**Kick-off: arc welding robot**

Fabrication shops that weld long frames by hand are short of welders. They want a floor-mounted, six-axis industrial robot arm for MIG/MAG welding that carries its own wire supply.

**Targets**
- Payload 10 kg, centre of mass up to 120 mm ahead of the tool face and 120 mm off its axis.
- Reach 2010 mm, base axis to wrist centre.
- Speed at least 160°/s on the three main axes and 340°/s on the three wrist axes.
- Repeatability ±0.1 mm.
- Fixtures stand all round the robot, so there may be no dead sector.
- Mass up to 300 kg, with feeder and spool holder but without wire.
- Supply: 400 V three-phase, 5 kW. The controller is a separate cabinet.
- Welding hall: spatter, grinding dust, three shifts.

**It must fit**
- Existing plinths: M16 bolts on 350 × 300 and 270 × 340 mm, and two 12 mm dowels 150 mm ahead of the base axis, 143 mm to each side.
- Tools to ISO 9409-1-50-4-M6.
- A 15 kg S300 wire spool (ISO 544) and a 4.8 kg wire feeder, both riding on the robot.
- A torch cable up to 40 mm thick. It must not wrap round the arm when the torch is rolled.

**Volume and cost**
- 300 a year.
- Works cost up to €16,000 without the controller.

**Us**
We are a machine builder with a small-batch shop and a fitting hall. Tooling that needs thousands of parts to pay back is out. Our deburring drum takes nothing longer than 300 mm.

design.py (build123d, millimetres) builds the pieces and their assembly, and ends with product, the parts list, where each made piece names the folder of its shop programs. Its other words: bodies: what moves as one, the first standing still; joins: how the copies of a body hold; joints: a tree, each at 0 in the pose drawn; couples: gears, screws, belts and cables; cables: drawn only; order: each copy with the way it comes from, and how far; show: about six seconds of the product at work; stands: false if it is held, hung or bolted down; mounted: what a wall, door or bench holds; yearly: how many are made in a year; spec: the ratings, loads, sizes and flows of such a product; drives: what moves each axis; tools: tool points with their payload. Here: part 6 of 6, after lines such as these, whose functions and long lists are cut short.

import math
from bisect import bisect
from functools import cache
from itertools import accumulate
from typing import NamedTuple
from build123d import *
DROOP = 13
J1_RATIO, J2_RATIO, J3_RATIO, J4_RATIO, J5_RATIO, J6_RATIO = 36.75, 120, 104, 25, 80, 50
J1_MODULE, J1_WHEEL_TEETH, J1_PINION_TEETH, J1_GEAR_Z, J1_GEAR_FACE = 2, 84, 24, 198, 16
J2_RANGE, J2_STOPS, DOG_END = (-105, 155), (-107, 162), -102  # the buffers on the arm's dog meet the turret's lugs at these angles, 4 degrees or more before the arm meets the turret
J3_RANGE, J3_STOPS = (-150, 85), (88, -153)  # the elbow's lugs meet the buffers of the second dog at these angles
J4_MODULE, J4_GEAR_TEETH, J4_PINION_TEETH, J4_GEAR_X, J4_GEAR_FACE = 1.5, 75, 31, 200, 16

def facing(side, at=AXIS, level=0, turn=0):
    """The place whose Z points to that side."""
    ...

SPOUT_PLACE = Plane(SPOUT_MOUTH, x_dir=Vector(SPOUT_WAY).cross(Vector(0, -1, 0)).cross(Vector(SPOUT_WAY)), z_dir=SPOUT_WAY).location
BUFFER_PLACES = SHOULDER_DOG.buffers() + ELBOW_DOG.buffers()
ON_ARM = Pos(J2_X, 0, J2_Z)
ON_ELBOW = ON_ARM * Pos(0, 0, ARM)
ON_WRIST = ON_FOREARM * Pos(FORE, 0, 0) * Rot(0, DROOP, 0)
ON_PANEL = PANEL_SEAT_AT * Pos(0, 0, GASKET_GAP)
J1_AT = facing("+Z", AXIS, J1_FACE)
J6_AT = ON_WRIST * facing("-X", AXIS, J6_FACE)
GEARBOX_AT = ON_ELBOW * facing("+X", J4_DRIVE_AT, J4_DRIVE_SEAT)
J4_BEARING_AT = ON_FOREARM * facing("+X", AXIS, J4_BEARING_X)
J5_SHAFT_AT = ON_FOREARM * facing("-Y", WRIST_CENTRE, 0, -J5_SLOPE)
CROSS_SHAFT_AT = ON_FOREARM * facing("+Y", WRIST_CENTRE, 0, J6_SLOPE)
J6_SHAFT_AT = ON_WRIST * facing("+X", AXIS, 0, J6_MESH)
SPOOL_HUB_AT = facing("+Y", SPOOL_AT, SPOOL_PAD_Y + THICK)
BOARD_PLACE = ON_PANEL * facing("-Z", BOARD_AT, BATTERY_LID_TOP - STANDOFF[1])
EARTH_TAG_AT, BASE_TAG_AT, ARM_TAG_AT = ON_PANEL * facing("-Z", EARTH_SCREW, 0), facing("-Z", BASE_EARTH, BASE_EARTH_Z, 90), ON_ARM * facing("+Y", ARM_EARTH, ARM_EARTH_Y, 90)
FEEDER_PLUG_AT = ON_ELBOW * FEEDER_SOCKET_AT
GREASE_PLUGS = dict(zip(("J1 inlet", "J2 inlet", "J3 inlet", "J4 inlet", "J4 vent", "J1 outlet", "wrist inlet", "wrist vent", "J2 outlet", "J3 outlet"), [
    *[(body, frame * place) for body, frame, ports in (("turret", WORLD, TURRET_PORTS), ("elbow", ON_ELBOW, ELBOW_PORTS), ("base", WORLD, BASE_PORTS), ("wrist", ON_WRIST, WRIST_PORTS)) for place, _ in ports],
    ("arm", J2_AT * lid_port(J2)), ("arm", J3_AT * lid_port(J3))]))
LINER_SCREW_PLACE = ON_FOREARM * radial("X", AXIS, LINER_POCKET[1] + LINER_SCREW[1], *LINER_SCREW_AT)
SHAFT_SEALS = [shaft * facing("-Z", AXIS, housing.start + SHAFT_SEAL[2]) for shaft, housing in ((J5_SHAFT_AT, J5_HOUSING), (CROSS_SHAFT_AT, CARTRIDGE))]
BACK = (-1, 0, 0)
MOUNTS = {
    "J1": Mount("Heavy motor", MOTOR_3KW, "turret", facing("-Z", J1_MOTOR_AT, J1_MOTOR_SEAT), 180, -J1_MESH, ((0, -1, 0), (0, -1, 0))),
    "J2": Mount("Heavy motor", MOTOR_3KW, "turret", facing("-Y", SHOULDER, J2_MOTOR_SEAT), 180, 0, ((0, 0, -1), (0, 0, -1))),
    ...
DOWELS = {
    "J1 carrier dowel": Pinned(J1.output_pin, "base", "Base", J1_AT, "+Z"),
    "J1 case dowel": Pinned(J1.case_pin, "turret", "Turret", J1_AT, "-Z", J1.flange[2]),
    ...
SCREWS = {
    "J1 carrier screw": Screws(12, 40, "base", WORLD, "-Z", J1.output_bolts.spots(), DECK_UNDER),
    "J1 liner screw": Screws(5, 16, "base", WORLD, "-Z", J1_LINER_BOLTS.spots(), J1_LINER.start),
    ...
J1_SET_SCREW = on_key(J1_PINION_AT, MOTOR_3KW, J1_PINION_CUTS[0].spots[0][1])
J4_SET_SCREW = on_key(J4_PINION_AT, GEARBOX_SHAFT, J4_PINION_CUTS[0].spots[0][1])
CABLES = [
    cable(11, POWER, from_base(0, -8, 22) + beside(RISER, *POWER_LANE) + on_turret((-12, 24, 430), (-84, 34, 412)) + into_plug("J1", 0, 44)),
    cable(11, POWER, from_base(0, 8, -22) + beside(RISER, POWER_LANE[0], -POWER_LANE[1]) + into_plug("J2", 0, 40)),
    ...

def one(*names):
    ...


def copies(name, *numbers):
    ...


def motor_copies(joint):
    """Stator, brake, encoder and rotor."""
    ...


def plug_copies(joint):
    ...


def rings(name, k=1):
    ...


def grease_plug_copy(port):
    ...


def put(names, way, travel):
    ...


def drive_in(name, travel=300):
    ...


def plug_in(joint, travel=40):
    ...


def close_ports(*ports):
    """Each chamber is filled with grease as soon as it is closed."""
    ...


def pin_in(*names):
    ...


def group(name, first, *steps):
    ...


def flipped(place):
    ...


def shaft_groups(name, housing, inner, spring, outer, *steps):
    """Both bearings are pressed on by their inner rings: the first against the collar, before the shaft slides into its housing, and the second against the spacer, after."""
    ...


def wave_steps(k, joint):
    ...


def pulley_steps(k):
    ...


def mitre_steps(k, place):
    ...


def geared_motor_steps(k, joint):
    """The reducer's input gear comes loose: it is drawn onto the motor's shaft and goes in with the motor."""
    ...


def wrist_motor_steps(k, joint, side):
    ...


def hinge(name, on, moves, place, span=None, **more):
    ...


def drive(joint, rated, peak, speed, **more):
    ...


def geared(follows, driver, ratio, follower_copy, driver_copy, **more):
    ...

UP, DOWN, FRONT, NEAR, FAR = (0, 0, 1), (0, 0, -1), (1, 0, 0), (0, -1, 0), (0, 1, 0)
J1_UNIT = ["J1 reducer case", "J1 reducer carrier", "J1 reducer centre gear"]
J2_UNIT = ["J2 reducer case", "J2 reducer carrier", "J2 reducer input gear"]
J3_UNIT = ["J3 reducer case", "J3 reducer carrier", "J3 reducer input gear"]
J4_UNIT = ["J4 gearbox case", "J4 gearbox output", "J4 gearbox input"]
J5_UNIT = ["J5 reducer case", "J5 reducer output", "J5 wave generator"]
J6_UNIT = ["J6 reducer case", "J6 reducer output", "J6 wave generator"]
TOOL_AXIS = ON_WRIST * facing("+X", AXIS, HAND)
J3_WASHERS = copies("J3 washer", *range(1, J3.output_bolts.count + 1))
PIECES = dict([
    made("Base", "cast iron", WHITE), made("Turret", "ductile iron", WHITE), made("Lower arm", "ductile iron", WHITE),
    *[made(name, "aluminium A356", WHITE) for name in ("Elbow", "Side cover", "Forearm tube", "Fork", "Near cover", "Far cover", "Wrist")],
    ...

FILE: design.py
BODIES = {
    "base": one("Base", "J1 reducer carrier", "J1 liner", "Base clip", "Connector plate", "Battery lid", "Battery board", "Earth nut", "Face O-ring", "Liner O-ring")
    + one("Base floor", "Connector gasket", "Battery gasket") + copies("Earth tag", 1, 2) + copies("Base connector", 1, 2) + copies("Standoff", 1, 2, 3, 4),
    "turret": one("Turret", "J1 reducer case", "J2 reducer carrier", "Wheel bearing outer ring", "Liner seal", "Input seal", "Harness clip", "Spool arm", "Weld stud", "Spool hub spindle", "Spool nut")
    + ["Case O-ring-1", "Motor O-ring-1", "Face O-ring-2", "Base clip-2"] + copies("Spool cover", 1, 2) + copies("Foam washer", 1, 2),
    "arm": one("Lower arm", "J2 reducer case", "J3 reducer case", "Harness outrigger") + ["Earth tag-3", "Harness clip-3"] + copies("Grommet", 1, 2) + copies("Buffer", 1, 2, 3, 4),
    "elbow": one("Elbow", "J3 reducer carrier", "Side cover", "Rear cover", "J4 seal", "J4 bearing outer ring", "J4 gearbox case", "Feeder stay", "Feeder shelf", "Wire feeder")
    + one("Gearbox cover", "Rear gasket", "Gearbox gasket", "Side gasket", "Spout plug")
    + ["Input seal-2", "Harness clip-2", "Clip spacer-1", "J3 O-ring-1", "Flange O-ring-1", "Elbow grommet-1", "Small plug-7"] + J3_WASHERS + copies("Feeder insulator", 1, 2) + copies("Insulating bush", 1, 2, 3, 4)
    + copies("Feeder washer", 1, 2, 3, 4),
    "forearm": one("Forearm tube", "J4 ring gear", "J4 liner", "J4 bearing inner ring", "Fork", "Near cover", "Far cover", "Bay lid", "J5 reducer case", "J5 housing", "Fork bearing outer ring", "J5 belt", "J6 belt")
    + one("Cable bush", "Shaft seal", "Shaft bearing outer ring", "Belt bearing outer ring", "Belt bearing spring") + ["Flange O-ring-2"] + copies("Motor plate", 1, 2)
    + one("Liner set screw", "Bay gasket") + copies("Fork gasket", 1, 2),
    "wrist": one("Wrist", "Wrist nose", "J5 reducer output", "Cartridge", "Fork bearing inner ring", "Circlip", "J6 sleeve", "J6 reducer case", "J6 O-ring", "Wrist O-ring")
    + ["Shaft seal-2"] + copies("Sleeve O-ring", 1, 2) + copies("Shaft bearing outer ring", 2, 3, 4, 5) + copies("Shaft bearing spring", 1, 2),
    "flange": one("Tool flange", "J6 reducer output"),
    "J1 input": one("J1 reducer centre gear", "J1 wheel", "Wheel bearing inner ring"),
    "J1 rotor": one("J1 pinion", "J1 set screw"),
    "J2 rotor": one("J2 reducer input gear", "Sealing ring"),
    "J3 rotor": one("J3 reducer input gear") + ["Sealing ring-2"],
    "J4 pinion": one("J4 gearbox output", "J4 pinion", "J4 set screw"),
    "J4 rotor": one("J4 gearbox input"),
    "J5 input": one("J5 wave generator", "Wave washer", "J5 shaft", "J5 spacer", "Shaft pulley", "Pulley key", "Pulley set screw", "Shaft bearing inner ring", "Belt bearing inner ring"),
    "J5 rotor": ["Motor pulley-1", "Pulley set screw-3"],
    "J6 input": one("J6 wave generator", "J6 shaft", "J6 spacer") + ["Wave washer-2", "Mitre gear-2", "Mitre key-2", "Mitre set screw-2"] + copies("Shaft bearing inner ring", 4, 5),
    "cross shaft": one("Cross shaft", "Cross spacer", "Mitre gear", "Mitre key", "Mitre set screw") + ["Shaft pulley-2", "Pulley key-2", "Pulley set screw-2"] + copies("Shaft bearing inner ring", 2, 3),
    "J6 rotor": ["Motor pulley-2", "Pulley set screw-4"],
    "spool": one("Spool hub sleeve", "Wire spool", "Hub nut"),
}
for port_name, (port_body, _) in GREASE_PLUGS.items():
    BODIES[port_body].append(grease_plug_copy(port_name))
for dowel_name, pinned in DOWELS.items():
    BODIES[pinned.body] += one(dowel_name)
for joint_name, motor_mount in MOUNTS.items():
    BODIES[motor_mount.body] += motor_copies(joint_name)[:3] + plug_copies(joint_name)
    BODIES[f"{joint_name} rotor"] += motor_copies(joint_name)[3:]
for screw_name, screw_set in SCREWS.items():
    BODIES[screw_set.body] += copies(screw_name)

# Grease is pumped in at an inlet until it comes out at the outlet beyond the gearing: J1, J2 and J3, the J4 gears and the mitre gears.
# The J4 gearbox and the sealed bearings come filled for life; the strain wave units are packed as they go in.
ORDER = [
    {"put": ["Base-1"]}, *pin_in("J1 carrier dowel"),
    # The J1 reducer's centre gear comes loose: it stands on the anvil while the bearing is pressed onto its wheel.
    group("J1 input", one(J1_UNIT[2]), put("J1 wheel-1", UP, 30), drive_in("J1 wheel screw", 60), put(rings("Wheel bearing"), UP, 30)),
    group("J1 reducer", one(*J1_UNIT[:2]), put("@J1 input", UP, 50)),
    group("turret", "Turret-1", *pin_in("J1 case dowel", "J2 carrier dowel"), put("Liner seal-1", DOWN, 100), put("Case O-ring-1", DOWN, 30), put("@J1 reducer", DOWN, 100), drive_in("J1 case screw", 90)),
    put("Face O-ring-1", UP, 80), put("@turret", UP, 120), drive_in("J1 carrier screw", 150),
    group("J1 lining", "J1 liner-1", put("Liner O-ring-1", UP, 170)), put("@J1 lining", DOWN, 280), drive_in("J1 liner screw", 130),
    put("Base clip-1", DOWN, 90), drive_in("Base clip screw", 100), put("Earth tag-2", DOWN, 90), drive_in("Base earth screw", 100), put("Base floor-1", DOWN, 30), drive_in("Base floor screw", 30),
    {"put": ["Base clip-2"], "path": [[0, 120, 0], [0, 0, 420]]}, drive_in("Riser clip screw"), put("Harness clip-1", FAR, 260), drive_in("Turret clip screw"),
    group("J1 motor unit", motor_copies("J1"), put("J1 pinion-1", DOWN, 60), put("J1 set screw-1", J1_SET_SCREW, 120), *plug_in("J1")),
    put("Motor O-ring-1", UP, 400), put("@J1 motor unit", UP, 480), drive_in("J1 motor screw"), put(grease_plug_copy("J1 inlet"), UP, 420), *close_ports("J1 outlet"),
    group("arm", "Lower arm-1", *pin_in("J2 case dowel", "J3 case dowel"), put(copies("Grommet", 1, 2), FAR, 80), drive_in("Grommet screw", 100), put("Earth tag-3", FAR, 80), drive_in("Arm earth screw", 100),
          *[put(f"Buffer-{k + 1}", place, 120) for k, place in enumerate(BUFFER_PLACES)],
          put(one(*J2_UNIT[:2]), FAR, 100), drive_in("J2 case screw", 120), put(one(*J3_UNIT[:2]), FAR, 120), drive_in("J3 case screw", 180)),
    put("Face O-ring-2", NEAR, 180), put("@arm", NEAR, 280), drive_in("J2 carrier screw"), put("Input seal-1", FAR, 280), *geared_motor_steps(0, "J2"),
    *close_ports("J2 inlet", "J2 outlet"),
    group("elbow", "Elbow-1", *pin_in("J3 carrier dowel", "J4 gearbox dowel"), put("J3 O-ring-1", NEAR, 30), {"put": ["Elbow grommet-1"], "path": [[0, 0, -22], [0, 120, 0]]}),
    put("@elbow", FAR, 200), put(J3_WASHERS, FAR, 200), drive_in("J3 carrier screw", 200), put("Input seal-2", FAR, 200), *geared_motor_steps(1, "J3"), *close_ports("J3 inlet", "J3 outlet"),
    put("Clip spacer-1", FAR, 260), put("Harness clip-2", FAR, 260), drive_in("Elbow clip screw"),
    group("outrigger", "Harness outrigger-1", put("Harness clip-3", DOWN, 40), drive_in("Arm clip screw", 40)), put("@outrigger", FAR, 100), drive_in("Outrigger screw"),
    group("J4 gear", rings("J4 bearing"), put("J4 ring gear-1", BACK, 30)), put("@J4 gear", FRONT, 100), drive_in("J4 bearing screw", 60),
    group("tube", "Forearm tube-1", *pin_in("J4 dowel", "Fork dowel")), put("@tube", FRONT, 90), drive_in("J4 gear screw", 200), put("J4 seal-1", BACK, 200),
    put("J4 liner-1", BACK, 240), put("Liner set screw-1", LINER_SCREW_PLACE, 80), group("J4 drive", one(*J4_UNIT), put("J4 pinion-1", FRONT, 50), put("J4 set screw-1", J4_SET_SCREW, 60)),
    put("Flange O-ring-1", BACK, 200), put("@J4 drive", BACK, 200), drive_in("J4 gearbox screw", 200), *close_ports("J4 inlet", "J4 vent"),
    put("Rear gasket-1", BACK, 120), put("Rear cover-1", BACK, 120), put("Gearbox gasket-1", FAR, 80), put("Gearbox cover-1", FAR, 80), drive_in("Rear cover screw", 120),
    put(motor_copies("J4"), FAR, 60), drive_in("J4 motor screw", 130), *plug_in("J4"),
    group("side cover", "Side cover-1", put("Spout plug-1", flipped(SPOUT_PLACE), 30)), put("Side gasket-1", NEAR, 60), put("@side cover", NEAR, 60), drive_in("Side cover screw", 80),
    put("Cable bush-1", FRONT, 40), put("Fork-1", FRONT, 40), drive_in("Fork screw", 200), put("Bay gasket-1", FRONT, 280), put("Bay lid-1", FRONT, 280), drive_in("Bay lid screw"),
    put("Wrist-1", FRONT, 140), *pin_in("J5 case dowel", "J5 output dowel"), put("Wrist O-ring-1", NEAR, 80), put(one(*J5_UNIT[:2]), NEAR, 80), drive_in("J5 output screw", 150),
    *shaft_groups("J5", "J5 housing-1", rings("Shaft bearing"), "Belt bearing spring-1", rings("Belt bearing"),
                  put("Shaft seal-1", SHAFT_SEALS[0], 30), *wave_steps(0, "J5"), *pulley_steps(0)),
    put("Flange O-ring-2", NEAR, 60), put("@J5 input", NEAR, 80), drive_in("J5 case screw", 60),
    *shaft_groups("Cross", "Cartridge-1", rings("Shaft bearing", 2), "Shaft bearing spring-1", rings("Shaft bearing", 3),
                  put("Shaft seal-2", SHAFT_SEALS[1], 30), put("Sleeve O-ring-1", NEAR, 40), *mitre_steps(0, CROSS_SHAFT_AT), *pulley_steps(1)),
    put("@Cross input", FAR, 100), drive_in("Cartridge screw", 80), put(rings("Fork bearing"), FAR, 60), put("Circlip-1", FAR, 60),
    *shaft_groups("J6", "J6 sleeve-1", rings("Shaft bearing", 4), "Shaft bearing spring-2", rings("Shaft bearing", 5),
                  put("Sleeve O-ring-2", flipped(TOOL_AXIS), 60), *mitre_steps(1, J6_SHAFT_AT), *wave_steps(1, "J6")),
    group("J6 reducer", one(*J6_UNIT[:2]), put(one("Wrist nose", "J6 O-ring"), J6_AT, 30)), group("flange", "Tool flange-1", *pin_in("Flange dowel")),
    put("@J6 input", TOOL_AXIS, 100), put("@J6 reducer", TOOL_AXIS, 50), drive_in("J6 case screw", 60), put("@flange", TOOL_AXIS, 20), drive_in("Tool flange screw", 40), *close_ports("wrist inlet", "wrist vent"),
    *wrist_motor_steps(0, "J5", "Near"), *wrist_motor_steps(1, "J6", "Far"),
    group("panel", "Connector plate-1", put("Earth tag-1", EARTH_TAG_AT, 30), drive_in("Earth screw", 50), put("Earth nut-1", ON_PANEL, 30), put(copies("Base connector", 1, 2), ON_PANEL, 50), drive_in("Connector screw", 50)),
    put("Connector gasket-1", ON_PANEL, 30), put("@panel", ON_PANEL, 60), drive_in("Connector plate screw", 50),
    group("battery", "Battery lid-1", put(copies("Standoff", 1, 2, 3, 4), ON_PANEL, 30), put("Battery board-1", BOARD_PLACE, 30), drive_in("Board screw", 30)),
    put("Battery gasket-1", ON_PANEL, 30), put("@battery", ON_PANEL, 60), drive_in("Battery lid screw", 50),
    group("feeder", "Feeder shelf-1", put(copies("Insulating bush", 1, 2, 3, 4), DOWN, 90), put(copies("Feeder insulator", 1, 2), UP, 30), put("Wire feeder-1", UP, 30),
          put(copies("Feeder washer", 1, 2, 3, 4), DOWN, 90), drive_in("Feeder screw", 90), put("Feeder stay-1", DOWN, 60), drive_in("Shelf screw", 30)),
    put("@feeder", BACK, 120), drive_in("Stay screw", 60), put("Small plug-7", FEEDER_PLUG_AT, 40),
    group("spool holder", "Spool arm-1", put("Weld stud-1", FAR, 120)), put("@spool holder", FAR, 40), drive_in("Spool arm screw", 130),
    put("Spool cover-1", FAR, 120), put("Foam washer-1", FAR, 120), put(one("Spool hub spindle", "Spool hub sleeve"), FAR, 120), put("Wire spool-1", FAR, 150),
    put("Hub nut-1", FAR, 40), put("Foam washer-2", FAR, 40), put("Spool cover-2", FAR, 100), put("Spool nut-1", FAR, 40),
]

product = {
    "name": "Six-axis arc welding robot, 10 kg, 2010 mm",
    "yearly": 300,
    "pieces": PIECES,
    "bodies": BODIES,
    "joins": [
        ["Wheel bearing inner ring-1", "J1 wheel-1", "press"], ["Liner seal-1", "Turret-1", "press"], ["Input seal-1", "Turret-1", "press"], ["Input seal-2", "Elbow-1", "press"],
        ["J4 seal-1", "Elbow-1", "press"], ["Shaft seal-1", "J5 housing-1", "press"], ["Shaft seal-2", "Cartridge-1", "press"],
        ["Belt bearing inner ring-1", "J5 shaft-1", "press"],
        *[[f"Shaft bearing inner ring-{k + 1}", shaft, "press"] for k, shaft in enumerate(one("J5 shaft", "Cross shaft", "Cross shaft", "J6 shaft", "J6 shaft"))],
        *[[*one(name, dowel.host), "press"] for name, dowel in DOWELS.items()],
        *[[standoff, "Battery lid-1", "press"] for standoff in copies("Standoff", 1, 2, 3, 4)],
        ["Elbow grommet-1", "Elbow-1", "press"], ["Cable bush-1", "Forearm tube-1", "press"], ["Spout plug-1", "Side cover-1", "press"],
        ["Weld stud-1", "Spool arm-1", "weld"],
    ],

    "joints": [
        hinge("J1", "base", "turret", J1_AT, [-185, 185]),
        hinge("J2", "turret", "arm", ON_ARM * facing("+Y"), list(J2_RANGE)),
        hinge("J3", "arm", "elbow", ON_ELBOW * facing("+Y"), list(J3_RANGE)),
        hinge("J4", "elbow", "forearm", J4_BEARING_AT, [-190, 190]),
        hinge("J5", "forearm", "wrist", ON_WRIST * facing("+Y"), [-135 - DROOP, 135 - DROOP]),
        hinge("J6", "wrist", "flange", TOOL_AXIS, [-360, 360]),
        hinge("J1 input", "turret", "J1 input", J1_AT),
        hinge("J4 pinion", "elbow", "J4 pinion", GEARBOX_AT),
        hinge("J5 input", "forearm", "J5 input", J5_SHAFT_AT),
        hinge("J6 input", "wrist", "J6 input", J6_SHAFT_AT),
        hinge("cross shaft", "wrist", "cross shaft", CROSS_SHAFT_AT),
        *[hinge(f"{joint} rotor", mount.body, f"{joint} rotor", mount.seat) for joint, mount in MOUNTS.items()],
        hinge("spool", "turret", "spool", SPOOL_HUB_AT, holds_by=one("Spool hub spindle", "Spool hub sleeve")),
    ],
    "couples": [
        geared("J1 input", "J1", J1_RATIO, J1_UNIT[2], J1_UNIT[1], unit=True),
        geared("J1 rotor", "J1 input", J1_WHEEL_TEETH / J1_PINION_TEETH, "J1 pinion", "J1 wheel"),
        geared("J2 rotor", "J2", J2_RATIO, J2_UNIT[2], J2_UNIT[0], unit=True),
        geared("J3 rotor", "J3", -J3_RATIO, J3_UNIT[2], J3_UNIT[1], unit=True),
        geared("J4 pinion", "J4", -J4_GEAR_TEETH / J4_PINION_TEETH, "J4 pinion", "J4 ring gear"),
        geared("J4 rotor", "J4 pinion", J4_RATIO, J4_UNIT[2], J4_UNIT[1], unit=True),
        geared("J5 input", "J5", J5_RATIO, J5_UNIT[2], J5_UNIT[1], unit=True),
        {"follows": "J5 rotor", "drive": "J5 input", "between": one("Motor pulley", "Shaft pulley"), "belt": "J5 belt-1"},
        geared("J6 input", "J6", -J6_RATIO, J6_UNIT[2], J6_UNIT[1], unit=True),
        {"follows": "cross shaft", "drive": "J6 input", "ratio": -1, "between": copies("Mitre gear", 1, 2)},
        {"follows": "J6 rotor", "drive": "cross shaft", "between": ["Motor pulley-2", "Shaft pulley-2"], "belt": "J6 belt-1"},
    ],
    "drives": [drive("J1", 980, 2450, 190), drive("J2", 1180, 3060, 180), drive("J3", 412, 1030, 190), drive("J4", 62, 150, 380), drive("J5", 34, 74, 380), drive("J6", 16, 34, 600, **{"with": "J5"})],
    "tools": [{"on": "Tool flange-1", "at": [round(v, 2) for v in TOOL_AXIS.position], "payload_kg": 10}],
    # The cabinet holds the breaker, the six drives, each with its overload trip and the input for its motor's thermal sensor, the brake relays and the two-channel stop circuit,
    #   which takes the drives' power and drops the brakes.
    # Base connector 1: motor phases from the drives, 400 V three-phase; J1 and J2 9 A (27 A peak, 2.5 mm2), J3 5 A (15 A, 1.5 mm2), J4 to J6 1.5 A (4.5 A, 0.5 mm2).
    #   In the same six cables: the earth core, and the brakes' 24 V from their relays (0.9 A each at J1 to J3, 0.3 A at J4 to J6).
    #   The seventh cable takes 42 V, 4 A from the welding set to the wire feeder.
    #   Three green wires bond the earth contact to the earth screw and to bare pads on the base and the lower arm. The feeder stands on insulators.
    # Base connector 2: six screened encoder cables, each with 5 V, 0.15 A from its drive, a data pair and the battery pair.
    #   The red lead brings 3.6 V, 0.3 mA from the battery board, through its fuse, to the six battery pairs; it is long enough for the lid to come off.
    # The torch, the wire conduit from the spool to the feeder, the welding cable and the gas hose come with the welding cell.
    "cables": CABLES,
    "order": ORDER,
    "show": [
        {"move": {"J1": -35, "J2": 35, "J3": 5, "J5": 37}, "seconds": 1.3},
        {"move": {"J1": -10, "J2": 28, "J3": 16, "J4": 35, "J5": 42, "J6": 90, "spool": 120}, "seconds": 1.2, "steady": True},
        {"move": {"J1": 20, "J2": 38, "J3": 0, "J4": -35, "J5": 47, "J6": 360, "spool": 300}, "seconds": 1.4, "steady": True},
        {"move": {"J1": 45, "J2": -15, "J3": -20, "J4": 100, "J5": -75, "J6": -20}, "seconds": 1.2},
        {"move": {"J1": 0, "J2": 0, "J3": 0, "J4": 0, "J5": 0, "J6": 0}, "seconds": 1.2},
    ],
    "stands": False,
    "mounted": ["Base-1"],
    "spec": {"grams": 270000, "volts": 400, "watts": 5000, "mates": [["Tool flange-1", "PCD 50"]]},
}
